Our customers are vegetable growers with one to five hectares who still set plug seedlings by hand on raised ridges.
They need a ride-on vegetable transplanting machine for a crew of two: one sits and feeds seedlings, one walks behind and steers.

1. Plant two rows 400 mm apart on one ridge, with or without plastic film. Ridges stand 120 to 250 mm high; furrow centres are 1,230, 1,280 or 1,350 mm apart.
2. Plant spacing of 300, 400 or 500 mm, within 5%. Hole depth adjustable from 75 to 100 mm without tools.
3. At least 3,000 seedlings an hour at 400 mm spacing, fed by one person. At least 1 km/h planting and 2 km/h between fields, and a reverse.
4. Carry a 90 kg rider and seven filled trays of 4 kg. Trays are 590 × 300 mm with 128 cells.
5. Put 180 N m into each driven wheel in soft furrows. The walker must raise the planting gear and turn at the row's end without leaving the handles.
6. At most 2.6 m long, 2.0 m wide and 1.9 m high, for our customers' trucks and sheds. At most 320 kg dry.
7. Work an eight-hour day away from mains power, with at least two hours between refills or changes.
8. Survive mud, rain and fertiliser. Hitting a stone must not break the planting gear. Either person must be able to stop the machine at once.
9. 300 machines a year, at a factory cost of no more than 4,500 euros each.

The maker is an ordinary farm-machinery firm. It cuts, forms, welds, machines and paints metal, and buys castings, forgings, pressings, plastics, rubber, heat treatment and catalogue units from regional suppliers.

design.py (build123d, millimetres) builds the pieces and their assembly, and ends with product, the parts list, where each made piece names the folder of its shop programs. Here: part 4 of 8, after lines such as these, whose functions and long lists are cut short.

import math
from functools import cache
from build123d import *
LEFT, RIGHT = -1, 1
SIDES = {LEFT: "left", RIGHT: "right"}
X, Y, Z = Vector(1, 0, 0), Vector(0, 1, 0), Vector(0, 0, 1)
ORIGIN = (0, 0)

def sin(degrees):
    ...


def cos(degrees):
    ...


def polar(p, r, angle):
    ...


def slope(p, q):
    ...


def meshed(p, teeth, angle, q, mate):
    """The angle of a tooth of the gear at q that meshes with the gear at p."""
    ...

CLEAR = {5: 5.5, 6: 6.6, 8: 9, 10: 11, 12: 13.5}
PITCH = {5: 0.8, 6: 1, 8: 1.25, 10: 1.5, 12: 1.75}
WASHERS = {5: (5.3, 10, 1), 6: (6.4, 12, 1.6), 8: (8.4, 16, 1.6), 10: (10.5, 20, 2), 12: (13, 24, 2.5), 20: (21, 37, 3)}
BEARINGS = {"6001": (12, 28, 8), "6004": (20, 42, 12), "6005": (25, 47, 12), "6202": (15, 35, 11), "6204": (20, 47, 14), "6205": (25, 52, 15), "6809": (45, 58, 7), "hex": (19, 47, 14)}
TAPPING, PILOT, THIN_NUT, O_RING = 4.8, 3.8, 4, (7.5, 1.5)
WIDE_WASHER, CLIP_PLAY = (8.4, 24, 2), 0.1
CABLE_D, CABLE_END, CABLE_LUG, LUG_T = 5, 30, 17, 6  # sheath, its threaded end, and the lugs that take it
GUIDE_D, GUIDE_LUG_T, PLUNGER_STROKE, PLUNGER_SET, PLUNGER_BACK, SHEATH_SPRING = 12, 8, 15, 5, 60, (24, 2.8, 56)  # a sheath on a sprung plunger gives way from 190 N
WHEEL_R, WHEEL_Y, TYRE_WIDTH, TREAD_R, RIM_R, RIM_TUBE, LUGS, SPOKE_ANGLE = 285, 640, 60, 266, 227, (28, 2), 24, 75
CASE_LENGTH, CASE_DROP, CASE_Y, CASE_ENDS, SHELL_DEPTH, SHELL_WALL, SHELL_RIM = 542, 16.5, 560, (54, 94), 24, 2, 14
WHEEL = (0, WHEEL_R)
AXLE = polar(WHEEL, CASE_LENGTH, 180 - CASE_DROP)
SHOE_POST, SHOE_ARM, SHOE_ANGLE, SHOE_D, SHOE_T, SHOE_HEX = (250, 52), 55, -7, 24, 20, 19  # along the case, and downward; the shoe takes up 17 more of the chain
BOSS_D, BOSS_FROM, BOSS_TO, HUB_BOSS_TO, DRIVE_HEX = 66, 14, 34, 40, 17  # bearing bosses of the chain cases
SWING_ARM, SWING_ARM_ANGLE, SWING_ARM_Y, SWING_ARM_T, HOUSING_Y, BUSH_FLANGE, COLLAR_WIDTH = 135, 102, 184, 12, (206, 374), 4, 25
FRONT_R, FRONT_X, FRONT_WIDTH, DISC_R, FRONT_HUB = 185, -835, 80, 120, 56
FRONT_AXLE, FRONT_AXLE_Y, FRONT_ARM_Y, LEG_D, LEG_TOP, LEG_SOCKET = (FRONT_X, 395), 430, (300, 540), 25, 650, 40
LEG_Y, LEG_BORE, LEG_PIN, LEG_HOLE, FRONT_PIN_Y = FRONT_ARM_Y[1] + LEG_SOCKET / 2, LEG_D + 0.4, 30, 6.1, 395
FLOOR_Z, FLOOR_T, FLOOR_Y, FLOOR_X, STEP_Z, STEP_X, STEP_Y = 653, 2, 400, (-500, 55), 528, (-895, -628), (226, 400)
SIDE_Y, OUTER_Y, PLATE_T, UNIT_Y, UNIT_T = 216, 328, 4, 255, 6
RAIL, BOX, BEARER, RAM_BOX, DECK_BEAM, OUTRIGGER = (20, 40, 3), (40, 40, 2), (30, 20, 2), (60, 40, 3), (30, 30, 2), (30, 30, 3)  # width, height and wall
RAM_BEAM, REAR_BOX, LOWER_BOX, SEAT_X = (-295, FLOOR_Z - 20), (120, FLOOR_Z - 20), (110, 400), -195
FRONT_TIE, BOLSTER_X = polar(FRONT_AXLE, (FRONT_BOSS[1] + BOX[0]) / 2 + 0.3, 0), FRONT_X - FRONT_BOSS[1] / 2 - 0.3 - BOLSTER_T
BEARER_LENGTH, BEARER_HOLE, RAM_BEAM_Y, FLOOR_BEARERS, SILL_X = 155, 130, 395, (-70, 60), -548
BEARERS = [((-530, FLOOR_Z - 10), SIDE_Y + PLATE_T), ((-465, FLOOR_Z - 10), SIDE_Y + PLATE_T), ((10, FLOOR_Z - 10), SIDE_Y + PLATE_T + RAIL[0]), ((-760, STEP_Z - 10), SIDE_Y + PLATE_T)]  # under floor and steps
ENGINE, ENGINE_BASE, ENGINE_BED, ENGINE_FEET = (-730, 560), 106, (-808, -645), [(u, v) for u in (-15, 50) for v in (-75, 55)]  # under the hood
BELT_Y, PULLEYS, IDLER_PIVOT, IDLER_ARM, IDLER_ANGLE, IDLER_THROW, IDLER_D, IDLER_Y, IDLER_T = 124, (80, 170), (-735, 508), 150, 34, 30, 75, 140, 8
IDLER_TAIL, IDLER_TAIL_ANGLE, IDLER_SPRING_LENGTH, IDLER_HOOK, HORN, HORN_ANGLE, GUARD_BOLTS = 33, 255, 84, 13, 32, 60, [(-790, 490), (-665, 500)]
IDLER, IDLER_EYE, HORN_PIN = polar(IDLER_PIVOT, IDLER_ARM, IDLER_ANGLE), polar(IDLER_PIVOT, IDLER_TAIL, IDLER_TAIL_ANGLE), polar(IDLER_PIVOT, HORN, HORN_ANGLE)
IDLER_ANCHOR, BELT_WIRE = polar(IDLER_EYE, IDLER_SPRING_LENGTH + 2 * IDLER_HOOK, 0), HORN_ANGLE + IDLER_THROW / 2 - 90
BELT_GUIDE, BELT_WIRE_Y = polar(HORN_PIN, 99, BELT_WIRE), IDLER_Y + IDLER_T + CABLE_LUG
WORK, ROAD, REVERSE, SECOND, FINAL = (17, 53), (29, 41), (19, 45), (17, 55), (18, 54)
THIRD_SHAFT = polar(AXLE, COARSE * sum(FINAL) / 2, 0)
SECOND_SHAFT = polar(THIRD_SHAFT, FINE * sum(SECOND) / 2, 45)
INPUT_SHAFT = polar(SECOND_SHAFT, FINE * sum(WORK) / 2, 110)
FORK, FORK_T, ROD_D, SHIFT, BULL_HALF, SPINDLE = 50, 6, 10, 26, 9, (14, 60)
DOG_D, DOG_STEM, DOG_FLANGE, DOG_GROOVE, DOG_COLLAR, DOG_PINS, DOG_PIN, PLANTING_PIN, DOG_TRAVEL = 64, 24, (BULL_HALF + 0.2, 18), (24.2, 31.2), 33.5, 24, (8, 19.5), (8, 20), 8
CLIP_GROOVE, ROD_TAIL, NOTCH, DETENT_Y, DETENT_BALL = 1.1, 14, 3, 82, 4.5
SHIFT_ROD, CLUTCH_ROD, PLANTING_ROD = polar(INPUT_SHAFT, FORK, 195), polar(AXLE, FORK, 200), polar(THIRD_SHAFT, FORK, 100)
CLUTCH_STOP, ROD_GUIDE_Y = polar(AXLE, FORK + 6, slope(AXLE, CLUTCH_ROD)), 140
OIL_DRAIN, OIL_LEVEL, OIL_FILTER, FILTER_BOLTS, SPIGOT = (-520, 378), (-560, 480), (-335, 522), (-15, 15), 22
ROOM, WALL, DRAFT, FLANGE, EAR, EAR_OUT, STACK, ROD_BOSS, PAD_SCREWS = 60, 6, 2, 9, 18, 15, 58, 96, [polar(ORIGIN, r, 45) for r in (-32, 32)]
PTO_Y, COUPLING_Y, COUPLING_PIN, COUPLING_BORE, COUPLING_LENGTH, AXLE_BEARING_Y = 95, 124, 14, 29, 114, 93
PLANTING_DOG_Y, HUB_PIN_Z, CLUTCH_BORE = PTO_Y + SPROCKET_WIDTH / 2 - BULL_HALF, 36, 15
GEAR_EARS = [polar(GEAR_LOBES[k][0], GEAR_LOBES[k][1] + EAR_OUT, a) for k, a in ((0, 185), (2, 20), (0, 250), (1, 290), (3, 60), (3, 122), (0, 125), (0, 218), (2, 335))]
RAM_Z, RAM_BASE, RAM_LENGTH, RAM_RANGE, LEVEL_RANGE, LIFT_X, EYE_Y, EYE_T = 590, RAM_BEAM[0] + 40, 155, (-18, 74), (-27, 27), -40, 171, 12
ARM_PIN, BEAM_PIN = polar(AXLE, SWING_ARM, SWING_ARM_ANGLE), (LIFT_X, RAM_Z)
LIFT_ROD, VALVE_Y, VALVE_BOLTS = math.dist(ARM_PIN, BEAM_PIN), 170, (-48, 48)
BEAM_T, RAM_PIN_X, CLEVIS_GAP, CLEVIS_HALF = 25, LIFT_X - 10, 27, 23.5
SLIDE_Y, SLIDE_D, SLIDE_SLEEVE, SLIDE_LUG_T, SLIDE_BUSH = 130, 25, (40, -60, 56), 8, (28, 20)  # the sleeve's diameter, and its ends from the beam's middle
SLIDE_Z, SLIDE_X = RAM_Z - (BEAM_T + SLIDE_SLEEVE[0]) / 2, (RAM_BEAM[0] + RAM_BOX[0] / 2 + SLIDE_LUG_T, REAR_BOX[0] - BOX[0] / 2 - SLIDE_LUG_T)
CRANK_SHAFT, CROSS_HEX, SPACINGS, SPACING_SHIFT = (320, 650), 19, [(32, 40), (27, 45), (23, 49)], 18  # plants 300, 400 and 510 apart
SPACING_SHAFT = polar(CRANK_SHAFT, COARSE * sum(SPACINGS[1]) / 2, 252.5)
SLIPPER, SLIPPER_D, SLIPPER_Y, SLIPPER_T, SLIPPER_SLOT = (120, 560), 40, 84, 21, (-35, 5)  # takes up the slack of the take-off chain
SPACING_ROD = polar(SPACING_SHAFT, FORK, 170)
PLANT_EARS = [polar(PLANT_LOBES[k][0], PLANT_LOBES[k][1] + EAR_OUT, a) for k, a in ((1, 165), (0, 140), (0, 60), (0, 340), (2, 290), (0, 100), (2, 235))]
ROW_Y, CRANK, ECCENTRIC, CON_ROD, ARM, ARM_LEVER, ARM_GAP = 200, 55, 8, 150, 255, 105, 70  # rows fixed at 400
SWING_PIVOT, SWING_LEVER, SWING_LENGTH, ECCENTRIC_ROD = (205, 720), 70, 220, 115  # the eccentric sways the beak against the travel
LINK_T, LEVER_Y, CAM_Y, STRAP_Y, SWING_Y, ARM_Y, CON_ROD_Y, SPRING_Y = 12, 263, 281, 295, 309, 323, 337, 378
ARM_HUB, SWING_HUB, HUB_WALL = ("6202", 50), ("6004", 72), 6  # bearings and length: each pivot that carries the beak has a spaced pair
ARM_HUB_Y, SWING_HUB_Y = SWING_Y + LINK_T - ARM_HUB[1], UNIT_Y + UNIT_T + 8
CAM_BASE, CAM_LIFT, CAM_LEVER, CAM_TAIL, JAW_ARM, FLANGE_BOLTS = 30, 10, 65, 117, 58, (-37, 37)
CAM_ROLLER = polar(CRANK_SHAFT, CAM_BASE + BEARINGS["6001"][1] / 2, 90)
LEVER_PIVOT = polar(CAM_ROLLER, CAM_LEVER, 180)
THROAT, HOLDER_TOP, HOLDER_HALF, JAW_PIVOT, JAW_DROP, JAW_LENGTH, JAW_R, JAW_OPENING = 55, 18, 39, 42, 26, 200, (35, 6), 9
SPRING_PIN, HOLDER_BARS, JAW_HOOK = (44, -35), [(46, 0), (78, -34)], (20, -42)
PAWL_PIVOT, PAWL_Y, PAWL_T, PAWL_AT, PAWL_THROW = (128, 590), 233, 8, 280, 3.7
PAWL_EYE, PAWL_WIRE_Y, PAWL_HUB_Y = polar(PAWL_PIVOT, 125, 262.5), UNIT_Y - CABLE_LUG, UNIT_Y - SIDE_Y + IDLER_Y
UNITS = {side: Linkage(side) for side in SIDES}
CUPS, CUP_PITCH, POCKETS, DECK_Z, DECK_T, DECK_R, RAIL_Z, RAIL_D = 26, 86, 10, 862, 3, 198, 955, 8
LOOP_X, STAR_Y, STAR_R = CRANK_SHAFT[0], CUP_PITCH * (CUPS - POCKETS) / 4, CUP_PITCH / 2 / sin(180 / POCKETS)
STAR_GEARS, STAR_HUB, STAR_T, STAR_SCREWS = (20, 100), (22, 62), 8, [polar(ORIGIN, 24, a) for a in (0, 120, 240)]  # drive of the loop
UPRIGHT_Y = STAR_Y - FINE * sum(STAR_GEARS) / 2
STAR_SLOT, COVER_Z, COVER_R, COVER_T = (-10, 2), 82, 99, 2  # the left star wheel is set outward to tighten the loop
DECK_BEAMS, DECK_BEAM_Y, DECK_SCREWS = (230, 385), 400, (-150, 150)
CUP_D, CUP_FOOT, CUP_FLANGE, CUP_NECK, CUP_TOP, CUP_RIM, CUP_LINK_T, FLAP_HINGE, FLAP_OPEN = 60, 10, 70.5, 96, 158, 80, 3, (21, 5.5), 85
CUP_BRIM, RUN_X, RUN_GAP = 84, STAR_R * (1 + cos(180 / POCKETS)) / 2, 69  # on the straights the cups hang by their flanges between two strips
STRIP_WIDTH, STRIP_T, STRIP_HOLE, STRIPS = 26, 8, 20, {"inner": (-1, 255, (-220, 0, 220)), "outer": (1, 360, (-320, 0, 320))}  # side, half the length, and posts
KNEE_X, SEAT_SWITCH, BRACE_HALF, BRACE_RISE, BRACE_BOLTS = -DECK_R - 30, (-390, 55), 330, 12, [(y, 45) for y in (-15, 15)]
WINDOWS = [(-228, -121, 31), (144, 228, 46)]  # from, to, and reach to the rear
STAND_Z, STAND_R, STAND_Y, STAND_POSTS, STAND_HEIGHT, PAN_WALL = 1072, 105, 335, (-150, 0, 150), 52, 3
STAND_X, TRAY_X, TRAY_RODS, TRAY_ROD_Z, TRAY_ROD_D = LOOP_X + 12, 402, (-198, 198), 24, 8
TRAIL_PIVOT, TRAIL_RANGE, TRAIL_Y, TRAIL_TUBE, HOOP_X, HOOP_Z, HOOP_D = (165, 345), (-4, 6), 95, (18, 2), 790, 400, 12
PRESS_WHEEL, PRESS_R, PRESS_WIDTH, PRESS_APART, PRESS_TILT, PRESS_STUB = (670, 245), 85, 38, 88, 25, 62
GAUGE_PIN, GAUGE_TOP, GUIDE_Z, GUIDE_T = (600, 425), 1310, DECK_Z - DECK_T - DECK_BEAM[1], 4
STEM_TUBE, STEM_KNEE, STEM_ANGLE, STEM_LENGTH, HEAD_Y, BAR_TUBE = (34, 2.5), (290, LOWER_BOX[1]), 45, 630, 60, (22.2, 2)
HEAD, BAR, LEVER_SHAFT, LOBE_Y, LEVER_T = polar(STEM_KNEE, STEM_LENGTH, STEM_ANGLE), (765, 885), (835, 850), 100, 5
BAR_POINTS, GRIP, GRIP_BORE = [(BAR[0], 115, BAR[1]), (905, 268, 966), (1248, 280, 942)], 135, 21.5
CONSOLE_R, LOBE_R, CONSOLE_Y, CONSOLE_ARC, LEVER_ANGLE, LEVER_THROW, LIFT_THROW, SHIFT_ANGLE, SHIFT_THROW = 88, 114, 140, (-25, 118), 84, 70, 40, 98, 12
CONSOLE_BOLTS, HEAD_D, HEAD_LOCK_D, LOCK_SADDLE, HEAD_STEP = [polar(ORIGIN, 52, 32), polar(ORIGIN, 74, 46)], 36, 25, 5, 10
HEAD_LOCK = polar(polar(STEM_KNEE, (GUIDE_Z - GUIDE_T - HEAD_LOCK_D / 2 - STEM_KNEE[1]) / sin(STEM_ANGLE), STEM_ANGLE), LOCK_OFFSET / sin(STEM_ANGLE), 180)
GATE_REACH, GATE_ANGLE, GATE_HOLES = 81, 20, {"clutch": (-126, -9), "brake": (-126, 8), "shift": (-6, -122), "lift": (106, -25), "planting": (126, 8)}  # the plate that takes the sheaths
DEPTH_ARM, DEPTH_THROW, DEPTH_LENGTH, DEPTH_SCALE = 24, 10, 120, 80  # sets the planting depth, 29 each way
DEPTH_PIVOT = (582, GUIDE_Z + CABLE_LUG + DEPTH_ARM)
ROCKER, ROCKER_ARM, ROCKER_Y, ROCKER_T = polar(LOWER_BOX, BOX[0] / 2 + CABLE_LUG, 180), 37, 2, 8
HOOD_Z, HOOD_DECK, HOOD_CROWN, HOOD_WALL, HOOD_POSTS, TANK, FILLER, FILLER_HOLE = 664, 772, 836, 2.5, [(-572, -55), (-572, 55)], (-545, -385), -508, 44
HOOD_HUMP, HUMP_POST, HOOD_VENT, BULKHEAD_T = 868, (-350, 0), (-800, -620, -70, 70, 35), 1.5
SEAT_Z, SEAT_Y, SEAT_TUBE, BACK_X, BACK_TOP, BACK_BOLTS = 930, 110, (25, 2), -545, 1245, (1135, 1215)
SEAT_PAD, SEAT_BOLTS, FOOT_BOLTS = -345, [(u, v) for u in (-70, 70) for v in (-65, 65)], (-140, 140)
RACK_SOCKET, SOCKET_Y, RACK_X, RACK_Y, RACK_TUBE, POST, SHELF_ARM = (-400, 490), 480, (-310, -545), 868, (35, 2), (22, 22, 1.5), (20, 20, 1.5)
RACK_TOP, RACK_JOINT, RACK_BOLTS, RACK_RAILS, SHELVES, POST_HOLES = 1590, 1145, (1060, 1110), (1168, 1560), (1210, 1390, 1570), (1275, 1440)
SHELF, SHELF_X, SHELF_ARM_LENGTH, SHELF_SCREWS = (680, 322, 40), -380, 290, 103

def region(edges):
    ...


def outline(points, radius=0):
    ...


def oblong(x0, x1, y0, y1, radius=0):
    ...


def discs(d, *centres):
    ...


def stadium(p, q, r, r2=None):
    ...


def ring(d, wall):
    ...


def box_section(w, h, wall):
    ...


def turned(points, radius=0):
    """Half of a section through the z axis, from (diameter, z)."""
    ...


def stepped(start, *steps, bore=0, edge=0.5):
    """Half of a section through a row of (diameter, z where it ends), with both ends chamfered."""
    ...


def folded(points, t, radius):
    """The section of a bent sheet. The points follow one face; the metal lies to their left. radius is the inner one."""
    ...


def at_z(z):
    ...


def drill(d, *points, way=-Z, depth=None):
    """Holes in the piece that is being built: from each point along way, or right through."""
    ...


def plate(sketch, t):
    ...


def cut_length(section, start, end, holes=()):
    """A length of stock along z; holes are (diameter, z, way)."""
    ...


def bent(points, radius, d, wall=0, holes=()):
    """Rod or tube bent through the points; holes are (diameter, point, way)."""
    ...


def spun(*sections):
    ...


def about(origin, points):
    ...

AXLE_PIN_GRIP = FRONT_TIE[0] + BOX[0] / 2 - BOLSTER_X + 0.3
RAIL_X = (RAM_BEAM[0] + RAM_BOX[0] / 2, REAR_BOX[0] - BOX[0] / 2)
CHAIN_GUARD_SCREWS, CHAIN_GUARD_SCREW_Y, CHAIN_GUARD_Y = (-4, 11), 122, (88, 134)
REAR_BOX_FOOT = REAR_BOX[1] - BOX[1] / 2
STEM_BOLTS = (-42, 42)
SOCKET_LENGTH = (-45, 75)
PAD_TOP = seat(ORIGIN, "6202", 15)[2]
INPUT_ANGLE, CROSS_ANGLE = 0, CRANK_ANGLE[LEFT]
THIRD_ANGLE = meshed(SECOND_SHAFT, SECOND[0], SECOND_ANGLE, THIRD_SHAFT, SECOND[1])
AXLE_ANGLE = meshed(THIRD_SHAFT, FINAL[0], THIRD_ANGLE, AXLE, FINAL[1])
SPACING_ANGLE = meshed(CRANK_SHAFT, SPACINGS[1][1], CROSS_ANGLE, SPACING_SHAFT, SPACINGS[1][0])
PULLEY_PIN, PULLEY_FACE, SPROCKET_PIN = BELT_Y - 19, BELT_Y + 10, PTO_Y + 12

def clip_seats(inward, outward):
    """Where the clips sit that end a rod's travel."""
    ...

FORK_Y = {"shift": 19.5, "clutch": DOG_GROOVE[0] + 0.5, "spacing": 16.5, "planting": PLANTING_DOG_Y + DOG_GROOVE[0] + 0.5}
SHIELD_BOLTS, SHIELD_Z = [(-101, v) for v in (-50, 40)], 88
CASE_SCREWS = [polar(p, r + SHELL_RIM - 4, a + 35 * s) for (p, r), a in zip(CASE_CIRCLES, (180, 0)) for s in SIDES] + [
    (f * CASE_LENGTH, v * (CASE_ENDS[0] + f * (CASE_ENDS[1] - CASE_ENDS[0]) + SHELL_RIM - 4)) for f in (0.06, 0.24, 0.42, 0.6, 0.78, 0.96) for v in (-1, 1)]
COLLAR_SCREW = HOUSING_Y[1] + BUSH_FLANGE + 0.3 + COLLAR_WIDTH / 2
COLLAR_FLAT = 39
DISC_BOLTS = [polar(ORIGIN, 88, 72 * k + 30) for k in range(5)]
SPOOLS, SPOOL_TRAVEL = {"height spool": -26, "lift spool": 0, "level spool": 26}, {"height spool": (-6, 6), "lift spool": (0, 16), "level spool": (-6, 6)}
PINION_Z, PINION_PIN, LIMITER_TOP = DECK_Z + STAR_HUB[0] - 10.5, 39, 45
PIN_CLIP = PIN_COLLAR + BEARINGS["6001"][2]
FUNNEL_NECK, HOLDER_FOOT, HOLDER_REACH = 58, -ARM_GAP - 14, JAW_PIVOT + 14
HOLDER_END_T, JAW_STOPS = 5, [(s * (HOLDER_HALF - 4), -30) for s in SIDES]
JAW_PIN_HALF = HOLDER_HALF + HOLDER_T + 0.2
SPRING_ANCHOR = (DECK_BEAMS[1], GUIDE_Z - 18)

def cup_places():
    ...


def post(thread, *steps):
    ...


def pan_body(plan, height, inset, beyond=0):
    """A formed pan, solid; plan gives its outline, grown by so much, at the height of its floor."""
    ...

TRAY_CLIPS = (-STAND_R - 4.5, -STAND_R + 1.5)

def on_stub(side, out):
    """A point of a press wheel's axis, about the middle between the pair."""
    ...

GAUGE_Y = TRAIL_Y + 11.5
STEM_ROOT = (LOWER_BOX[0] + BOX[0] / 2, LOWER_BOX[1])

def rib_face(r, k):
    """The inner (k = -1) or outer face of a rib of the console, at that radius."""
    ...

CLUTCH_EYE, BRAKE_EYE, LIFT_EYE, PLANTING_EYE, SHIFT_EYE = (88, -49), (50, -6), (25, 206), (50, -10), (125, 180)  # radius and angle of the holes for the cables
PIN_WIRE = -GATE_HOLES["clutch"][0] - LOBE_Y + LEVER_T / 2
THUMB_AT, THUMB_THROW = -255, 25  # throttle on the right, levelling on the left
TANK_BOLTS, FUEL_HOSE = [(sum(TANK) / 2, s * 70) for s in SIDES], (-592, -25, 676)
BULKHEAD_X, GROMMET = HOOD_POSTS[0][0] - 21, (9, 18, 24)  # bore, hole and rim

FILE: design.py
def make_floor():
    with BuildPart() as part:
        section = folded([(FLOOR_Y, -34), (FLOOR_Y, FLOOR_T), (-FLOOR_Y, FLOOR_T), (-FLOOR_Y, -34)], FLOOR_T, 2)
        extrude(Plane.YZ.offset(FLOOR_X[0]) * section, amount=FLOOR_X[1] - FLOOR_X[0])
        extrude(oblong(-594, FLOOR_X[0] + 20, -SIDE_Y - PLATE_T, SIDE_Y + PLATE_T, 10) + oblong(FLOOR_X[1] - 20, RAIL_X[1] - 2, -245, 245, 10), amount=FLOOR_T)
        drill(5.3, *((p[0], s * (y + BEARER_HOLE)) for p, y in BEARERS[1:3] for s in SIDES))
        drill(CLEAR[8], *((SEAT_X, y) for y in FOOT_BOLTS))
        drill(CLEAR[6], *HOOD_POSTS, HUMP_POST, *TANK_BOLTS)
    return part.part


TOE_SLOPE = [(18, 0), (72, 172)]


def make_toe_guard():
    with BuildPart() as part:
        extrude(Plane.XZ * folded([(-16, 0), *TOE_SLOPE], 1.5, 2), amount=UNIT_Y - 8, both=True)
    return part.part


def make_toe_wing():
    """Carries the toe guard on to the floor's edge, in front of the crank and links."""
    half = (FLOOR_Y - UNIT_Y - UNIT_T) / 2
    with BuildPart() as part:
        extrude(Plane.XZ * folded([(FLOOR_X[1] + 2 - REAR_BOX[0], 0), *TOE_SLOPE], 2, 3), amount=half, both=True)
    return part.part


RISER_TOP, STEP_HALF, STEP_RIM = (-566, FLOOR_Z - STEP_Z), (STEP_Y[1] - STEP_Y[0]) / 2 - 8, 30


def make_step():
    """Drawn about its middle; z = 0 is the underside of the tread."""
    half, (front, rear), top = (STEP_Y[1] - STEP_Y[0]) / 2, STEP_X, FLOOR_Z - STEP_Z
    with BuildPart() as part:
        extrude(Plane.XZ * folded([(front, -28), (front, 0), (rear, 0), RISER_TOP, (FLOOR_X[0] - 2, top)], FLOOR_T, 3), amount=STEP_HALF, both=True)
        rims = folded([(-half, STEP_RIM), (-half, 0), (half, 0), (half, STEP_RIM)], FLOOR_T, 3)
        extrude(Plane.YZ.offset(front + 10) * rims, amount=rear - front - 22)
        drill(5.3, *((p[0], s * (y + BEARER_HOLE - sum(STEP_Y) / 2)) for p, y in (BEARERS[0], BEARERS[3]) for s in SIDES))
    return part.part


def make_step_cheek():
    (x, z), rear = RISER_TOP, STEP_X[1]
    return plate(outline([(rear - 32, FLOOR_T), (rear + 1, FLOOR_T), (x, z), (x - 32, z, 6)]), FLOOR_T)


STEP_PAD = (95, 38, 10, 2)


def make_step_pad():
    x, y, radius, t = STEP_PAD
    return plate(oblong(-x, x, -y, y, radius), t)


HOOD_PLAN = [(-897, -112, 60), (-760, -188, 200), (-226, -188, 50), (-226, 188, 50), (-760, 188, 200), (-897, 112, 60)]
HOOD_SIDE = [(-950, 600), (-180, 600), (-180, HOOD_HUMP), (-395, HOOD_HUMP, 40), (-440, HOOD_DECK, 30), (-845, HOOD_DECK, 120), (-950, 706)]
CROWN_PLAN = [(-838, -78, 45), (-745, -140, 150), (-462, -140, 30), (-462, 140, 30), (-745, 140, 150), (-838, 78, 45)]
CROWN_SIDE = [(-880, 700), (-420, 700), (-420, HOOD_CROWN), (-720, HOOD_CROWN, 260), (-880, 778)]
HOOD_CUTS = [[(-905, HOOD_Z + 38), (-905, HOOD_Z - 2), (-785, HOOD_Z - 2)], [(-650, HOOD_Z - 2), (-390, HOOD_Z - 2), (-440, HOOD_Z + 25, 60), (-600, HOOD_Z + 25, 60)]]  # chin, and arch over the floor
CROWN_CUTS = [[(-810, HOOD_DECK - 2), (-600, HOOD_DECK - 2), (-640, HOOD_DECK + 29, 25), (-730, HOOD_DECK + 29, 100)]]  # side vents


def cover_body(plan, side, base, edge, inset, beyond=0):
    """A formed cover, solid: its plan, drafted, cut to its side view, with the top edge rounded."""
    shrunk = lambda points, by: region(outline(points).wires()[0].offset_2d(-by).edges()) if by else outline(points)
    with BuildPart() as part:
        extrude(at_z(base - beyond) * shrunk(plan, inset / cos(4) - beyond * sin(4) / cos(4)), amount=260, taper=4)
        extrude(Plane.XZ * shrunk(side, inset), amount=300, both=True, mode=Mode.INTERSECT)
        walls = [f for f in part.faces() if abs(f.normal_at().Z - sin(4)) < 1e-3]
        tops = [f for f in part.faces() if f.normal_at().Z > 0.2]
        fillet([e for f in walls for e in f.edges() if any(e.is_same(g) for top in tops for g in top.edges())], edge - inset)
    return part.part


def cover(shape, cuts):
    with BuildPart() as part:
        add(cover_body(*shape, 0))
        add(cover_body(*shape, HOOD_WALL, 1), mode=Mode.SUBTRACT)
        drill(CLEAR[6], *HOOD_POSTS)
        drill(FILLER_HOLE, (FILLER, 0))
        extrude(at_z(HOOD_Z) * oblong(*HOOD_VENT), amount=250, mode=Mode.SUBTRACT)  # lets the cooling air out, and a hand in to the spark plug
        for cut in cuts:
            extrude(Plane.XZ * outline(cut), amount=300, both=True, mode=Mode.SUBTRACT)
    return part.part


HOOD, CROWN = (HOOD_PLAN, HOOD_SIDE, HOOD_Z, 24), (CROWN_PLAN, CROWN_SIDE, HOOD_DECK, 16)


def make_hood():
    with BuildPart() as part:
        add(cover(HOOD, HOOD_CUTS))
        drill(CLEAR[6], HUMP_POST)
    return part.part


def make_hood_crown():
    return cover(CROWN, CROWN_CUTS)


def make_bulkhead():
    """Stands between engine and tank, with its foot under the hood posts"""
    with BuildPart() as part:
        extrude(Plane.XZ * folded([(BULKHEAD_X, 108), (BULKHEAD_X, 0), (BULKHEAD_X + 37, 0)], BULKHEAD_T, 2), amount=160, both=True)
        drill(CLEAR[6], *HOOD_POSTS)
        drill(GROMMET[1], (0, FUEL_HOSE[1], FUEL_HOSE[2] - FLOOR_Z - FLOOR_T), way=X)
    return part.part


def make_grommet():
    bore, hole, rim = GROMMET
    return spun(stepped(-2, (rim, 0), (hole, BULKHEAD_T), (rim, BULKHEAD_T + 2), bore=bore))


def make_hood_post():
    return post(6, (16, HOOD_DECK - HOOD_WALL - FLOOR_Z - FLOOR_T - BULKHEAD_T))


def make_hump_post():
    return post(6, (16, HOOD_HUMP - HOOD_WALL - FLOOR_Z - FLOOR_T))


def make_crown_spacer():
    return cut_length(ring(14, 3.5), 0, HOOD_CROWN - HOOD_WALL - HOOD_DECK)


def make_tank():
    """Stands on the floor; the neck rises through the hood."""
    neck = HOOD_CROWN - FLOOR_Z + 14
    with BuildPart() as part:
        extrude(oblong(*TANK, -110, 110, 25), amount=105)
        fillet(part.edges().group_by(Axis.Z)[-1], 12)
        extrude(discs(40, (FILLER, 0)), amount=neck)
        extrude(at_z(16) * oblong(TANK[0] + 8, TANK[1] - 8, -102, 102, 18), amount=82, mode=Mode.SUBTRACT)
        drill(32, (FILLER, 0, neck), depth=neck - 50)
        drill(6, *TANK_BOLTS, way=Z, depth=13)
    return part.part


def make_tank_cap():
    return spun(turned([(40, -14), (54, -14), (54, 4, 3), (0, 4), (0, 0), (40, 0)]))


SEAT_FOOT_T = 10
SEAT_ROOT = (SEAT_X, FLOOR_Z + FLOOR_T)
SEAT_POINTS = [(u, 0, v) for u, v in about(SEAT_ROOT, [(SEAT_X, SEAT_ROOT[1] + 1), (SEAT_X, SEAT_Z), (BACK_X, SEAT_Z), (BACK_X, BACK_TOP)])]
BACK_HOLES = [(CLEAR[6], (BACK_X - SEAT_X, 0, z - SEAT_ROOT[1]), X) for z in BACK_BOLTS]
SEAT_FRAME = (SEAT_POINTS, 62, *SEAT_TUBE)


def make_seat_tube():
    return bent(*SEAT_FRAME, BACK_HOLES)


def make_seat_plug():
    return spun(stepped(-12, (SEAT_TUBE[0] - 2 * SEAT_TUBE[1] + 0.7, 0), (SEAT_TUBE[0], 4), edge=1))


def make_seat_foot():
    return plate(oblong(-22, 22, -168, 168, 8) - discs(SEAT_TUBE[0] + 0.4, (0, -SEAT_Y), (0, SEAT_Y)) - discs(CLEAR[8], *((0, y) for y in FOOT_BOLTS)), SEAT_FOOT_T)


def make_seat_plate():
    return plate(oblong(-110, 110, -140, 140, 20) - discs(CLEAR[8], *SEAT_BOLTS) - oblong(-45, 45, -60, 60, 20), 2.5)


def make_seat_cushion():
    with BuildPart() as part:
        extrude(oblong(-140, 160, -190, 190, 70), amount=50)
        fillet(part.edges().group_by(Axis.Z)[-1], 22)
        fillet(part.edges().group_by(Axis.Z)[0], 10)
        drill(8, *SEAT_BOLTS, way=Z, depth=16)
    return part.part


def make_backrest():
    """z points from the tubes to the rider's back."""
    half = (BACK_BOLTS[1] - BACK_BOLTS[0]) / 2
    with BuildPart() as part:
        extrude(oblong(-175, 175, -75, 80, 45), amount=38)
        fillet(part.edges().group_by(Axis.Z)[-1], 18)
        drill(6, *((s * SEAT_Y, v * half) for s in SIDES for v in SIDES), way=Z, depth=14)
    return part.part


def rack_arm(side):
    """The bends and the holes of a rack's arm, about the foot of its socket."""
    x, y, foot = RACK_X[0] - RACK_SOCKET[0], side * (RACK_Y - SOCKET_Y), RACK_SOCKET[1] + SOCKET_LENGTH[0]
    return ([(0, 0, 0), (0, 0, 640 - foot), (x, y, 715 - foot), (x, y, RACK_JOINT - foot)], 85, *RACK_TUBE), [(CLEAR[8], (x, y, z - foot), Y) for z in RACK_BOLTS] + [(10.2, (0, 0, 45 - SOCKET_LENGTH[0]), X)]


def make_left_rack_arm():
    return bent(*rack_arm(LEFT)[0], rack_arm(LEFT)[1])


def make_right_rack_arm():
    return bent(*rack_arm(RIGHT)[0], rack_arm(RIGHT)[1])


def make_rear_post():
    return cut_length(box_section(*POST), RACK_BOLTS[0] - 25 - RACK_TOP, 0, [(CLEAR[8], z - RACK_TOP, Y) for z in RACK_BOLTS] + [(7, z - RACK_TOP, X) for z in POST_HOLES])


def make_front_post():
    return cut_length(box_section(*POST), RACK_RAILS[0] - 20 - RACK_TOP, 0, [(7, z - RACK_TOP, X) for z in POST_HOLES])


def make_post_plug():
    outer, inner = POST[0] / 2, POST[0] / 2 - POST[2] + 0.3
    with BuildPart() as part:
        extrude(oblong(-outer, outer, -outer, outer, 2.5), amount=4)
        extrude(oblong(-inner, inner, -inner, inner, 2), amount=-12)
    return part.part


def make_rack_rail():
    half = (RACK_X[0] - RACK_X[1]) / 2 + 4
    return plate(oblong(-half, half, -17, 17, 3), 3)


def make_lock_plate():
    """Drawn about the lower bolt."""
    rise = RACK_BOLTS[1] - RACK_BOLTS[0]
    slots = stadium((48, rise - 12), (68, rise - 12), 9) + stadium((92, rise - 12), (112, rise - 12), 9)
    return plate(oblong(-16, 136, -22, rise + 34, 6) - discs(CLEAR[8], ORIGIN, (0, rise)) - slots, 3)


SHELF_Y = RACK_Y - POST[0] / 2 - 4 - SHELF[1] / 2


def make_shelf_arm():
    return cut_length(box_section(*SHELF_ARM), 0, SHELF_ARM_LENGTH, [(PILOT, RACK_Y - POST[0] / 2 - SHELF_Y + s * SHELF_SCREWS, Y) for s in SIDES])


def shelf_plan(grow):
    x, y = (size / 2 - 4 + grow for size in SHELF[:2])
    return oblong(-x, x, -y, y, 36 + grow)


SHELF_WINDOWS = [(x0, x1, y - 24, y + 24) for x0, x1 in ((-285, -200), (-130, 35), (110, 285)) for y in (-82, 0, 82)]
SHELF_STEP = (190, 95, 17)
SHELF_HOLES = [(x - SHELF_X, s * SHELF_SCREWS) for x in RACK_X for s in SIDES]


def make_shelf():
    """Takes a tray of 590 x 300."""
    with BuildPart() as part:
        add(pan_body(shelf_plan, SHELF[2], 0))
        add(pan_body(shelf_plan, SHELF[2], PAN_WALL), mode=Mode.SUBTRACT)
        for window in SHELF_WINDOWS:
            extrude(oblong(*window, 8), amount=PAN_WALL, mode=Mode.SUBTRACT)
        for u in SIDES:
            for v in SIDES:
                extrude(at_z(SHELF[2]) * oblong(*sorted((u * SHELF_STEP[0], u * 400)), *sorted((v * SHELF_STEP[1], v * 200))), amount=-SHELF_STEP[2], mode=Mode.SUBTRACT)
        drill(CLEAR[6], *SHELF_HOLES)
    return part.part


# ---------------------------------------------------------------- places

def heading(angle):
    return Vector(cos(angle), 0, sin(angle))


def point(p, y=0):
    return Vector(p[0], y, p[1])


def along(at, way, across=None):
    return Location(Plane(Vector(*at), x_dir=across, z_dir=way))


def side_on(p, y=0, angle=0):
    """A piece drawn as seen from the left: its z points to -y."""
    return along(point(p, y), -Y, heading(angle))


def outward(side, p, y, angle=0):
    return along(point(p, side * y), Y * side, heading(angle))


def inward(side, p, y, angle=0):
    return along(point(p, side * y), Y * -side, heading(angle))


def layer(side, p, y, t, angle=0):
    """A plate of thickness t whose inner face lies y from the middle; it looks the same on both sides."""
    return side_on(p, side * y + t * (side == RIGHT), angle)


def spot(place, *at):
    return (place * Pos(*at)).position


def both(place, *args):
    return [place(side, *args) for side in SIDES]


def mirrored(x, y, z, way=Z, across=None):
    return [along((x, side * y, z), way, across) for side in SIDES]


FLIP = Rot(180, 0, 0)
CASE_ANGLE, LIFT_ROD_ANGLE, ENGINE_Z = -CASE_DROP, slope(ARM_PIN, BEAM_PIN), ENGINE[1] - ENGINE_BASE
FRONT_WHEEL, FLOOR_TOP, DECK = (FRONT_X, FRONT_R), FLOOR_Z + FLOOR_T, Pos(LOOP_X, 0, DECK_Z)
GEAR_BOLTS, PLANT_BOLTS = GEAR_EARS[:-2], PLANT_EARS[:-2]
ON_CASE = {side: outward(side, AXLE, CASE_Y, CASE_ANGLE) for side in SIDES}
ON_WHEEL = {side: outward(side, WHEEL, WHEEL_Y, SPOKE_ANGLE) for side in SIDES}
ON_CHAIN = {side: side_on(AXLE, side * CASE_Y, CASE_ANGLE) * FLIP for side in SIDES}  # their y axes point down, to the slack run
ON_FRONT = {side: outward(side, FRONT_WHEEL, WHEEL_Y) for side in SIDES}
ON_HOLDER = {side: along(point(unit.on_holder(THROAT, 0), side * ROW_Y), heading(unit.lean + 90), heading(unit.lean)) for side, unit in UNITS.items()}
ON_HOLDER_ENDS = [place * along((HOLDER_REACH, 0, 0), X, Y) for place in ON_HOLDER.values()]
ON_ROW = {side: Pos(point(PRESS_WHEEL, side * ROW_Y)) for side in SIDES}
ON_STUB = {(side, k): ON_ROW[side] * along(on_stub(k, 0), Vector(on_stub(k, 1)) - Vector(on_stub(k, 0)), X) for side in SIDES for k in SIDES}
ON_CUP = [Pos(*at, DECK_Z) * Rot(0, 0, way) for at, way in cup_places()]
ON_STAR = {side: Pos(LOOP_X, side * STAR_Y, DECK_Z) for side in SIDES}
GRIP_WAY = {side: (Vector(BAR_POINTS[2]) - Vector(BAR_POINTS[1])).normalized() if side == RIGHT else Vector(*(k * (b - a) for k, a, b in zip((1, -1, 1), *BAR_POINTS[1:]))).normalized() for side in SIDES}
ON_GRIP = {side: along((BAR_POINTS[2][0], side * BAR_POINTS[2][1], BAR_POINTS[2][2]), way, way * way.Z - Z) for side, way in GRIP_WAY.items()}
ON_SHELF = [Pos(SHELF_X, side * SHELF_Y, z) for side in SIDES for z in SHELVES]
ON_SEAT = Pos(SEAT_PAD, 0, SEAT_Z + SEAT_TUBE[0] / 2)
HALF_TURNS = (0, 180)
ON_SHOE = {side: outward(side, polar(polar(AXLE, SHOE_POST[0], CASE_ANGLE), SHOE_POST[1], CASE_ANGLE - 90), CASE_Y, CASE_ANGLE - SHOE_ANGLE) for side in SIDES}
ON_PLANTING_DOG = outward(LEFT, THIRD_SHAFT, PLANTING_DOG_Y, THIRD_ANGLE)
ON_DOGS = [*both(outward, AXLE, 0, AXLE_ANGLE), ON_PLANTING_DOG]
ON_PINION = Pos(LOOP_X, UPRIGHT_Y, PINION_Z) * Rot(0, 0, meshed((0, STAR_Y), STAR_GEARS[1], 0, (0, UPRIGHT_Y), STAR_GEARS[0]))
ON_STRIPS = {name: [DECK * Rot(0, 0, a) * Pos(RUN_X + k * RUN_GAP / 2, 0) * Rot(0, 0, 90 - 90 * k) for a in HALF_TURNS] for name, (k, _, _) in STRIPS.items()}
ON_STRIP_POSTS = {name: [place * Pos(STRIP_HOLE, y) for place in places for y in STRIPS[name][2]] for name, places in ON_STRIPS.items()}
ON_CENTRE_POST, ON_AXLE_BOSS = DECK * along((DECK_R, 0, 0), X, Y), along(point(FRONT_AXLE), X)
ON_SLIDES = [along((LIFT_X, side * SLIDE_Y, SLIDE_Z), X, Y) for side in SIDES]
ON_DETENTS = {"spacing": along(point(SPACING_ROD, DETENT_Y), -X), "shift": along(point(SHIFT_ROD, -DETENT_Y), -X)}
ON_THUMB = {name: ON_GRIP[side] * along((0, 0, THUMB_AT), -X, Z) for name, side in (("level lever", LEFT), ("throttle lever", RIGHT))}
ON_GATE = along(point(polar(LEVER_SHAFT, -GATE_REACH, GATE_ANGLE)), heading(GATE_ANGLE), Y)
JAW_WIRE_X, JAW_WIRE_Y = LEVER_PIVOT[0] + CAM_TAIL, UNIT_Y + UNIT_T + CABLE_LUG
JAW_SHEATH_BOW, JAW_SHEATH_LINK, JAW_SHEATH_HOLDER = ((325, 750), 285), [(45, 52, 287), (125, 32, 287), (180, 85, 255)], [(30, 52, 45), (105, 48, 20)]  # the way of a jaw cable
ON_LUGS = {"stop pawl": along((62, -PAWL_WIRE_Y, PAWL_EYE[1]), X, -Z), "rocker stop": along((LOWER_BOX[0] + 17, -ROCKER_Y - ROCKER_T / 2, ROCKER[1] + ROCKER_ARM), -X, -Y),
           **{s: along((JAW_WIRE_X, side * JAW_WIRE_Y, 626), Z, X * side) for side, s in SIDES.items()}}
DEPTH_WIRE = Vector(DEPTH_PIVOT[0] - LUG_T / 2, -CABLE_LUG, DEPTH_PIVOT[1] - DEPTH_ARM)
ON_DEPTH_LUGS = {"depth stop": along(DEPTH_WIRE - X * 42, X, Y), "depth lever": along(DEPTH_WIRE, X, Z), "depth rocker": along((ROCKER[0] - LUG_T / 2, CABLE_LUG - ROCKER_Y, ROCKER[1] - ROCKER_ARM), X, -Z)}
ON_PLUNGERS = {"belt plunger": along(point(BELT_GUIDE, BELT_WIRE_Y), -heading(BELT_WIRE), heading(BELT_WIRE + 90)), "stop plunger": along((164, -PAWL_WIRE_Y, PAWL_EYE[1]), -X, Z)}
ON_ROCKER_PIN = along(point(ROCKER, -ROCKER_Y - PIN_CLIP), Y, -Z)

# Where each sheath ends: the first face of its bracket, with z along the wire, and the bracket's thickness
SHEATH_STOPS = {**{name: (place, LUG_T) for name, place in {**ON_LUGS, **ON_DEPTH_LUGS}.items()}, "shift rod": (inward(LEFT, SHIFT_ROD, SIDE_Y + PLATE_T), PLATE_T),
                **{f"{s} dog": (inward(side, CLUTCH_STOP, SIDE_Y + PLATE_T), PLATE_T) for side, s in SIDES.items()}, **{name: (ON_GATE * Pos(*p), LUG_T) for name, p in GATE_HOLES.items()},
                **{name: (place * at_z(-PLUNGER_BACK), 0) for name, place in ON_PLUNGERS.items()}, "planting rod": (inward(LEFT, PLANTING_ROD, SIDE_Y + PLATE_T), PLATE_T)}
STOP_BODIES = {name: name if name in ("depth lever", "depth rocker", *ON_PLUNGERS) else "frame" for name in SHEATH_STOPS}
SHEATH_NUTS = [(name, place * face) for name, (place, t) in SHEATH_STOPS.items() for face in ([FLIP] if name in ("planting rod", *ON_PLUNGERS) else [FLIP, at_z(t)])]
VALVE = Vector(LOWER_BOX[0], VALVE_Y, LOWER_BOX[1] + BOX[1] / 2)
SPOOL_ENDS = {name: VALVE + (-48 - SPOOL_TRAVEL[name][1], y, 26) for name, y in SPOOLS.items()}
ENGINE_PER_CRANK = math.prod(b / a for a, b in (PULLEYS, WORK, SECOND, SPACINGS[1]))
OPEN_FLAPS = [k for k, (at, _) in enumerate(cup_places()) if at[0] > LOOP_X and any(a + 40 < at[1] < b - 30 for a, b, _ in WINDOWS)]
STUB_BODIES = [f"{SIDES[side]} {'outer' if k == side else 'inner'} press wheel" for side, k in ON_STUB]


def flap_place(k):
    hinge = Pos(FLAP_HINGE[0], 0, FLAP_HINGE[1])
    return ON_CUP[k] * hinge * Rot(0, -FLAP_OPEN * (k in OPEN_FLAPS), 0) * hinge.inverse()


def unit_pivots(unit):
    """Each pivot of a planting unit that has a single bearing: name of the link that turns, name of the link with the pin, place, and inner face of the turning link."""
    return [("cam lever", "frame", LEVER_PIVOT, LEVER_Y), ("cam roller", "cam lever", CAM_ROLLER, CAM_Y - 4), ("swing link", "eccentric rod", unit.rocker, SWING_Y),
            ("con rod", "crank", unit.crank, CON_ROD_Y), ("con rod", "upper arm", unit.lifter, CON_ROD_Y)]


def arm_pivots(unit):
    """Each pivot of the two arms: name of the link with the hub, name of the arm, and place."""
    return [("swing link", "upper arm", unit.upper), ("swing link", "lower arm", unit.lower), ("holder", "upper arm", unit.holder), ("holder", "lower arm", unit.holder_low)]


def hub_seats(place, hub):
    """The bearings' places, with z toward their own ends of the hub."""
    width = BEARINGS[hub[0]][2]
    return [place * at_z(width) * FLIP, place * at_z(hub[1] - width)]


def unit_body(side, name):
    return name if name in ("frame", "crank") else f"{SIDES[side]} {name}"


PIVOTS = [(outward(side, p, y - 2), unit_body(side, turns), unit_body(side, carries), p) for side, unit in UNITS.items() for turns, carries, p, y in unit_pivots(unit)]
ARM_PIVOTS = [(outward(side, p, ARM_HUB_Y), unit_body(side, hub), unit_body(side, arm)) for side, unit in UNITS.items() for hub, arm, p in arm_pivots(unit)]
ARM_BEARINGS = [(seat_place, hub, arm) for place, hub, arm in ARM_PIVOTS for seat_place in hub_seats(place, ARM_HUB)]
SWING_BEARINGS = [seat_place for place in both(outward, SWING_PIVOT, SWING_HUB_Y) for seat_place in hub_seats(place, SWING_HUB)]
LARGE_BEARINGS = [*both(outward, AXLE, AXLE_BEARING_Y), *(outward(side, p, STACK + 1) for side in SIDES for p in (THIRD_SHAFT, AXLE))]
IDLER_PLACE = inward(RIGHT, IDLER, IDLER_Y)
PIN_BODIES, PIN_PLACES = [carries for _, _, carries, _ in PIVOTS] + ["idler arm"], [place for place, *_ in PIVOTS] + [IDLER_PLACE]
SMALL_SHAFTS = [(INPUT_SHAFT, "input shaft"), (SECOND_SHAFT, "second shaft")]
SEAL_Y = {15: STACK + 13, 20: STACK + 16}
CASE_BEARINGS = [(ON_CASE[side] * Pos(u, 0, 0) * turn * at_z(BOSS_FROM), f"{SIDES[side]} {body}") for side in SIDES for u, body in ((0, "axle"), (CASE_LENGTH, "wheel")) for turn in (Pos(), FLIP)]
RODS = {"shift": [(LEFT, SHIFT_ROD, slope(SHIFT_ROD, INPUT_SHAFT), SHIFT, SHIFT)], "clutch": [(side, CLUTCH_ROD, slope(CLUTCH_ROD, AXLE), 0, DOG_TRAVEL) for side in SIDES], "spacing": [(RIGHT, SPACING_ROD, slope(SPACING_ROD, SPACING_SHAFT), SPACING_SHIFT, SPACING_SHIFT)],
        "planting": [(LEFT, PLANTING_ROD, slope(PLANTING_ROD, THIRD_SHAFT), 0, DOG_TRAVEL)]}


def forks(kind):
    return [outward(side, p, FORK_Y[kind], angle) for side, p, angle, _, _ in RODS[kind]]


def rod_clips(kind):
    return [outward(side, p, y, 90) for side, p, _, *travel in RODS[kind] for y in clip_seats(*travel)[kind == "clutch":]]


def spring_place(side):
    end = UNITS[side].on_holder(*SPRING_PIN)
    return along(point(SPRING_ANCHOR, side * SPRING_Y), heading(slope(SPRING_ANCHOR, end))) * at_z(7)


# Standard parts and pins that serve in several places: for each use, its body and its places.
SHARED = {
    "Lock nut M5": {
        "Case nut": ("{} case", [ON_CASE[side] * Pos(*p, -SHELL_WALL) * FLIP for side in SIDES for p in CASE_SCREWS]),
        "Console nut": ("frame", [Pos(point(LEVER_SHAFT)) * outward(side, p, rib_face(math.hypot(*p) + 3, 1) + WASHERS[5][2]) for side in SIDES for p in CONSOLE_BOLTS])},
    "Lock nut M6": {
        "Guard nut": ("frame", [inward(RIGHT, p, SIDE_Y - 1.5) for p in GUARD_BOLTS]),
        "Leg nut": ("front axle", both(inward, polar(FRONT_AXLE, LEG_PIN, 90), LEG_Y - LEG_SOCKET / 2)),
        "Valve nut": ("frame", [Pos(VALVE + (0, y, -BOX[1])) * FLIP for y in VALVE_BOLTS]),
        "Brace nut": ("frame", [ON_CENTRE_POST * Pos(*p) * FLIP for p in BRACE_BOLTS]),
        "Stay nut": ("frame", mirrored(DECK_BEAMS[1], 18, GUIDE_Z - GUIDE_T, -Z))},
    "Lock nut M8": {
        "Disc nut": ("{} front wheel", [place * Pos(*p, -6) * FLIP for place in ON_FRONT.values() for p in DISC_BOLTS]),
        "Slipper nut": ("frame", [inward(LEFT, SLIPPER, SLIPPER_Y - LUG_T - WASHERS[8][2])]),
        "Flange nut": ("frame", [inward(LEFT, polar(CRANK_SHAFT, u, 0), UNIT_Y) for u in FLANGE_BOLTS]),
        "Rack nut": ("frame", [inward(side, (RACK_X[0], z), RACK_Y - RACK_TUBE[0] / 2) for side in SIDES for z in RACK_BOLTS])},

    "Lock nut M10": {
        "Stem nut": ("frame", [along(point(STEM_ROOT, y) - X * BOX[0], -X) for y in STEM_BOLTS]),
        "Depth nut": ("frame", [outward(RIGHT, DEPTH_PIVOT, LEVER_T + PLATE_T)]),
        "Lever nut": ("frame", both(outward, LEVER_SHAFT, LOBE_Y + LEVER_T / 2 + 0.6))},
    "Bolt M6x12": {
        "Shield bolt": ("frame", [Pos(point(ENGINE)) * Pos(*p, SHIELD_Z + 1.5) for p in SHIELD_BOLTS]),
        "Jaw stop": ("{} holder", [place * Pos(*p, HOLDER_END_T + WASHERS[6][2]) for place in ON_HOLDER_ENDS for p in JAW_STOPS]),
        "Cover bolt": ("frame", [place * at_z(COVER_Z + COVER_T) for place in ON_STAR.values()]),
        "Floor bolt": ("frame", [Pos(*p, FLOOR_Z) * FLIP for p in [*TANK_BOLTS, *HOOD_POSTS, HUMP_POST]])},
    "Bolt M6x16": {
        "Filter bolt": ("frame", [outward(LEFT, polar(OIL_FILTER, u, 0), SIDE_Y + PLATE_T) for u in FILTER_BOLTS]),
        "Pad screw": ("frame", [outward(side, (p[0] + u, p[1] + v), PAD_TOP + 8) for side, p in ((RIGHT, SECOND_SHAFT), (LEFT, INPUT_SHAFT)) for u, v in PAD_SCREWS]),
        "Guard bolt": ("frame", [outward(RIGHT, p, SIDE_Y + PLATE_T) for p in GUARD_BOLTS]),
        "Brace bolt": ("frame", [ON_CENTRE_POST * Pos(*p, 6) for p in BRACE_BOLTS]),
        "Hump bolt": ("frame", [Pos(*HUMP_POST, HOOD_HUMP + WASHERS[6][2])])},
    "Bolt M8x16": {
        "Idler bolt": ("frame", [outward(RIGHT, IDLER_PIVOT, SIDE_Y + PLATE_T)]),
        "Pawl bolt": ("frame", [outward(LEFT, PAWL_PIVOT, UNIT_Y + UNIT_T)]),
        "Clutch bolt": ("third shaft", [ON_PLANTING_DOG * at_z(STACK + WIDE_WASHER[2])]),
        "Swing screw": ("frame", both(outward, SWING_PIVOT, SWING_HUB_Y + SWING_HUB[1] + WIDE_WASHER[2])),
        "Stand post bolt": ("frame", [DECK * Pos(0, y, -DECK_T) * FLIP for y in STAND_POSTS]),
        "Stand bolt": ("frame", [Pos(LOOP_X, y, STAND_Z + PAN_WALL + WASHERS[8][2]) for y in STAND_POSTS]),
        "Cushion bolt": ("frame", [ON_SEAT * Pos(*p) * FLIP for p in SEAT_BOLTS])},
    "Bolt M5x20": {
        "Star gear screw": ("right star", [ON_STAR[RIGHT] * Pos(*p, STAR_HUB[0] - 10) * FLIP for p in STAR_SCREWS]),
        "Console bolt": ("frame", [Pos(point(LEVER_SHAFT)) * inward(side, p, HEAD_Y) for side in SIDES for p in CONSOLE_BOLTS])},
    "Bolt M8x25": {
        "Disc bolt": ("{} front wheel", [place * Pos(*p, 6) for place in ON_FRONT.values() for p in DISC_BOLTS]),
        "Flange bolt": ("frame", [outward(side, polar(CRANK_SHAFT, u, 0), UNIT_Y + UNIT_T + 7) for side in SIDES for u in FLANGE_BOLTS])},
    "Bolt M8x35": {
        "Gearbox bolt": ("frame", [side_on(p, -EAR) for p in GEAR_BOLTS[2:]]),
        "Planter bolt": ("frame", [side_on(p, -EAR) for p in PLANT_BOLTS[1:]])},
    "Bolt M8x40": {
        "Gearbox mount bolt": ("frame", [side_on(p, -EAR - UNIT_T) for p in GEAR_BOLTS[:2]]),
        "Planter mount bolt": ("frame", [side_on(PLANT_BOLTS[0], -EAR - UNIT_T)])},
    "Bolt M10x25": {
        "Track screw": ("{} case", [along(point(polar(AXLE, COLLAR_FLAT, a), side * COLLAR_SCREW), heading(a)) for side in SIDES for a in (SWING_ARM_ANGLE, SWING_ARM_ANGLE + 180)]),
        "Depth bolt": ("frame", [side_on(DEPTH_PIVOT, -0.6)])},
    "Bolt M12x30": {
        "Slide bolt": ("frame", [place for x, way in zip(SLIDE_X, SIDES) for place in mirrored(x + way * SLIDE_LUG_T, SLIDE_Y, SLIDE_Z, X * way)]),
        "Arm eye bolt": ("{} case", both(inward, ARM_PIN, SWING_ARM_Y - EYE_T - 3.5))},
    "Washer M8": {
        "Slipper washer": ("frame", [outward(LEFT, SLIPPER, SLIPPER_Y + SLIPPER_T), inward(LEFT, SLIPPER, SLIPPER_Y - LUG_T)]),
        "Stand washer": ("frame", [Pos(LOOP_X, y, STAND_Z + PAN_WALL) for y in STAND_POSTS])},
    "Dowel 6x24": {
        "Gearbox dowel": ("frame", [side_on(p, 14) for p in GEAR_EARS[-2:]]),
        "Planter dowel": ("frame", [side_on(p, 14) for p in PLANT_EARS[-2:]])},
    "Pulley pin": {
        "Pulley pin": (["engine", "input shaft"], [side_on(ENGINE, PULLEY_PIN), side_on(INPUT_SHAFT, PULLEY_PIN, INPUT_ANGLE)]),
        "Collar pin": ("front axle", [place * at_z(FRONT_HUB / 2 + 9) * Rot(0, 0, 90) for place in ON_FRONT.values()]),
        "Sprocket pin": ("spacing shaft", [outward(LEFT, SPACING_SHAFT, SPROCKET_PIN, SPACING_ANGLE)])},
    "Gauge collar": {
        "Gauge collar": ("{} gauge rod", [place for z in (GUIDE_Z + 30.6, GUIDE_Z - GUIDE_T - 8 - 45) for place in mirrored(GAUGE_PIN[0], GAUGE_Y, z)]),
        "Gauge end collar": ("{} gauge rod", both(inward, GAUGE_PIN, TRAIL_Y - PLATE_T / 2 - 0.3))},
    "Small seal": {
        "Small seal": ("frame", [*both(outward, INPUT_SHAFT, SEAL_Y[15]), outward(RIGHT, SECOND_SHAFT, SEAL_Y[15])]),
        "Spacing seal": ("frame", [outward(LEFT, SPACING_SHAFT, SEAL_Y[15])])},
    "Small bearing outer ring": {
        "Small bearing outer ring": ("frame", [outward(side, p, STACK + 1) for side in SIDES for p, _ in SMALL_SHAFTS]),
        "Spacing bearing outer ring": ("frame", both(outward, SPACING_SHAFT, STACK + 1))},
    "Small bearing inner ring": {
        "Small bearing inner ring": ([body for side in SIDES for _, body in SMALL_SHAFTS], [outward(side, p, STACK + 1) for side in SIDES for p, _ in SMALL_SHAFTS]),
        "Spacing bearing inner ring": ("spacing shaft", both(outward, SPACING_SHAFT, STACK + 1))},
    "Strip screw": {
        "Inner strip screw": ("frame", [place * at_z(CUP_FLANGE) for place in ON_STRIP_POSTS["inner"]]),
        "Outer strip screw": ("frame", [place * at_z(CUP_FLANGE) for place in ON_STRIP_POSTS["outer"]]),
        "Strip post screw": ("frame", [place * at_z(-DECK_T) * FLIP for place in ON_STRIP_POSTS["outer"]]),
        "Star screw": ("{} star", [place * Pos(*p, STAR_HUB[1] + STAR_T) for place in ON_STAR.values() for p in STAR_SCREWS])},
    "Tapping screw": {
        "Guard screw": ("frame", [Pos(REAR_BOX[0] + u, -CHAIN_GUARD_SCREW_Y, REAR_BOX_FOOT - 1.5) * FLIP for u in CHAIN_GUARD_SCREWS]),
        "Deck screw": ("frame", [Pos(x, y, DECK_Z) for x in DECK_BEAMS for y in DECK_SCREWS]),
        "Floor screw": ("frame", [Pos(p[0], side * (y + BEARER_HOLE), FLOOR_TOP) for side in SIDES for p, y in BEARERS[1:3]]),
        "Step screw": ("frame", [Pos(p[0], side * (y + BEARER_HOLE), p[1] + BEARER[1] / 2 + FLOOR_T) for side in SIDES for p, y in BEARERS[::3]]),
        "Shelf screw": ("frame", [place * Pos(*p, PAN_WALL) for place in ON_SHELF for p in SHELF_HOLES])},
    "Hood washer": {
        "Hood washer": ("frame", [*(Pos(*p, HOOD_CROWN) for p in HOOD_POSTS), Pos(*HUMP_POST, HOOD_HUMP)]),
        "Jaw stop washer": ("{} holder", [place * Pos(*p, HOLDER_END_T) for place in ON_HOLDER_ENDS for p in JAW_STOPS])},
    "Wide washer": {
        "Clutch washer": ("third shaft", [ON_PLANTING_DOG * at_z(STACK)]),
        "Swing washer": ("frame", both(outward, SWING_PIVOT, SWING_HUB_Y + SWING_HUB[1]))},
    "Clutch pin": {
        "Clutch pin": (["clutch lever"] * 2 + ["lift lever"], [outward(side, polar(LEVER_SHAFT, r, LEVER_ANGLE + a), LOBE_Y - LEVER_T / 2) for side, (r, a) in ((LEFT, CLUTCH_EYE), (LEFT, BRAKE_EYE), (RIGHT, PLANTING_EYE))]),
        "Horn pin": ("idler arm", [outward(RIGHT, HORN_PIN, BELT_WIRE_Y - PIN_WIRE)])},
    "Link pin": {
        "Link pin": (PIN_BODIES, PIN_PLACES),
        "Rocker pin": ("frame", [ON_ROCKER_PIN])},
    "Link clip": {
        "Link clip": (PIN_BODIES, [place * at_z(PIN_CLIP) for place in PIN_PLACES]),
        "Rocker clip": ("frame", [ON_ROCKER_PIN * at_z(PIN_CLIP + CLIP_PLAY) * Rot(0, 0, -90)]),
        "Track clip": ("front axle", mirrored(FRONT_X, FRONT_PIN_Y, FRONT_AXLE[1] - BOX[1] / 2 - 0.3, -Z)),
        "Socket clip": ("frame", mirrored(RACK_SOCKET[0] - BOX[0] / 2 - 0.3, SOCKET_Y, RACK_SOCKET[1] + 45, -X))},
    "Trail clip": {
        "Trail clip": ("frame", both(outward, TRAIL_PIVOT, UNIT_Y + UNIT_T + 0.3)),
        "Plunger clip": (list(ON_PLUNGERS), [place * at_z(GUIDE_LUG_T + z) for place, z in zip(ON_PLUNGERS.values(), (PLUNGER_SET, 0))])},
    "Small clip": {
        "Jaw clip": ("{} holder", [outward(side, unit.on_holder(THROAT + k * JAW_PIVOT, -ARM_GAP), ROW_Y, 270) * end * at_z(JAW_PIN_HALF) for side, unit in UNITS.items() for k in SIDES for end in (Pos(), FLIP)]),
        "Tray clip": ("frame", [along((STAND_X + x, y, STAND_Z + TRAY_ROD_Z), X, Y) for y in TRAY_RODS for x in TRAY_CLIPS]),
        "Head clip": ("frame", both(outward, HEAD_LOCK, HEAD_Y + PLATE_T + 0.3, 90))},
    "Pin clip": {
        "Axle clip": ("frame", [along((BOLSTER_X + AXLE_PIN_GRIP, 0, FRONT_AXLE[1]), X, Z)]),
        "Ram clip": ("lift", [along((RAM_PIN_X, 0, RAM_Z - CLEVIS_HALF - 0.3), -Z, Y)]),
        "Arm clip": ([arm for *_, arm in ARM_PIVOTS], [place * FLIP for place, *_ in ARM_PIVOTS]),
        "Star clip": ("frame", [place * at_z(STAR_HUB[1] + CLIP_PLAY) for place in ON_STAR.values()])}}


def shared(name):
    uses = SHARED[name].values()
    return [body if isinstance(body, str) else body[k] for body, places in uses for k in range(len(places))], [place for _, places in uses for place in places]


# ---------------------------------------------------------------- the list of pieces

PIECES, COPIES = {}, {}


def made(material, finish, **more):
    return {"material": material, "finish": finish, **more}


def bought(name, finish="zinc steel", **more):
    return {"bought": name, "finish": finish, **more}


def tapped(d, *spans):
    return [{"male": False, "d": d, "pitch": PITCH[d], "from": list(a), "to": list(b)} for a, b in spans]


S235, S355, GEAR_STEEL, C45, ALLOY = "mild steel S235", "structural steel S355", "case-hardening steel 16MnCr5", "steel C45", "aluminium 6061-T6"
BLACK, WHITE, BLUE = "#17181b paint", "#efede6 paint", "#2c74e6 paint"
FRAME, STRONG, TRIM, GREY = made(S235, BLACK), made(S355, BLACK), made(S235, WHITE), made(S235, "#bdbdba paint")
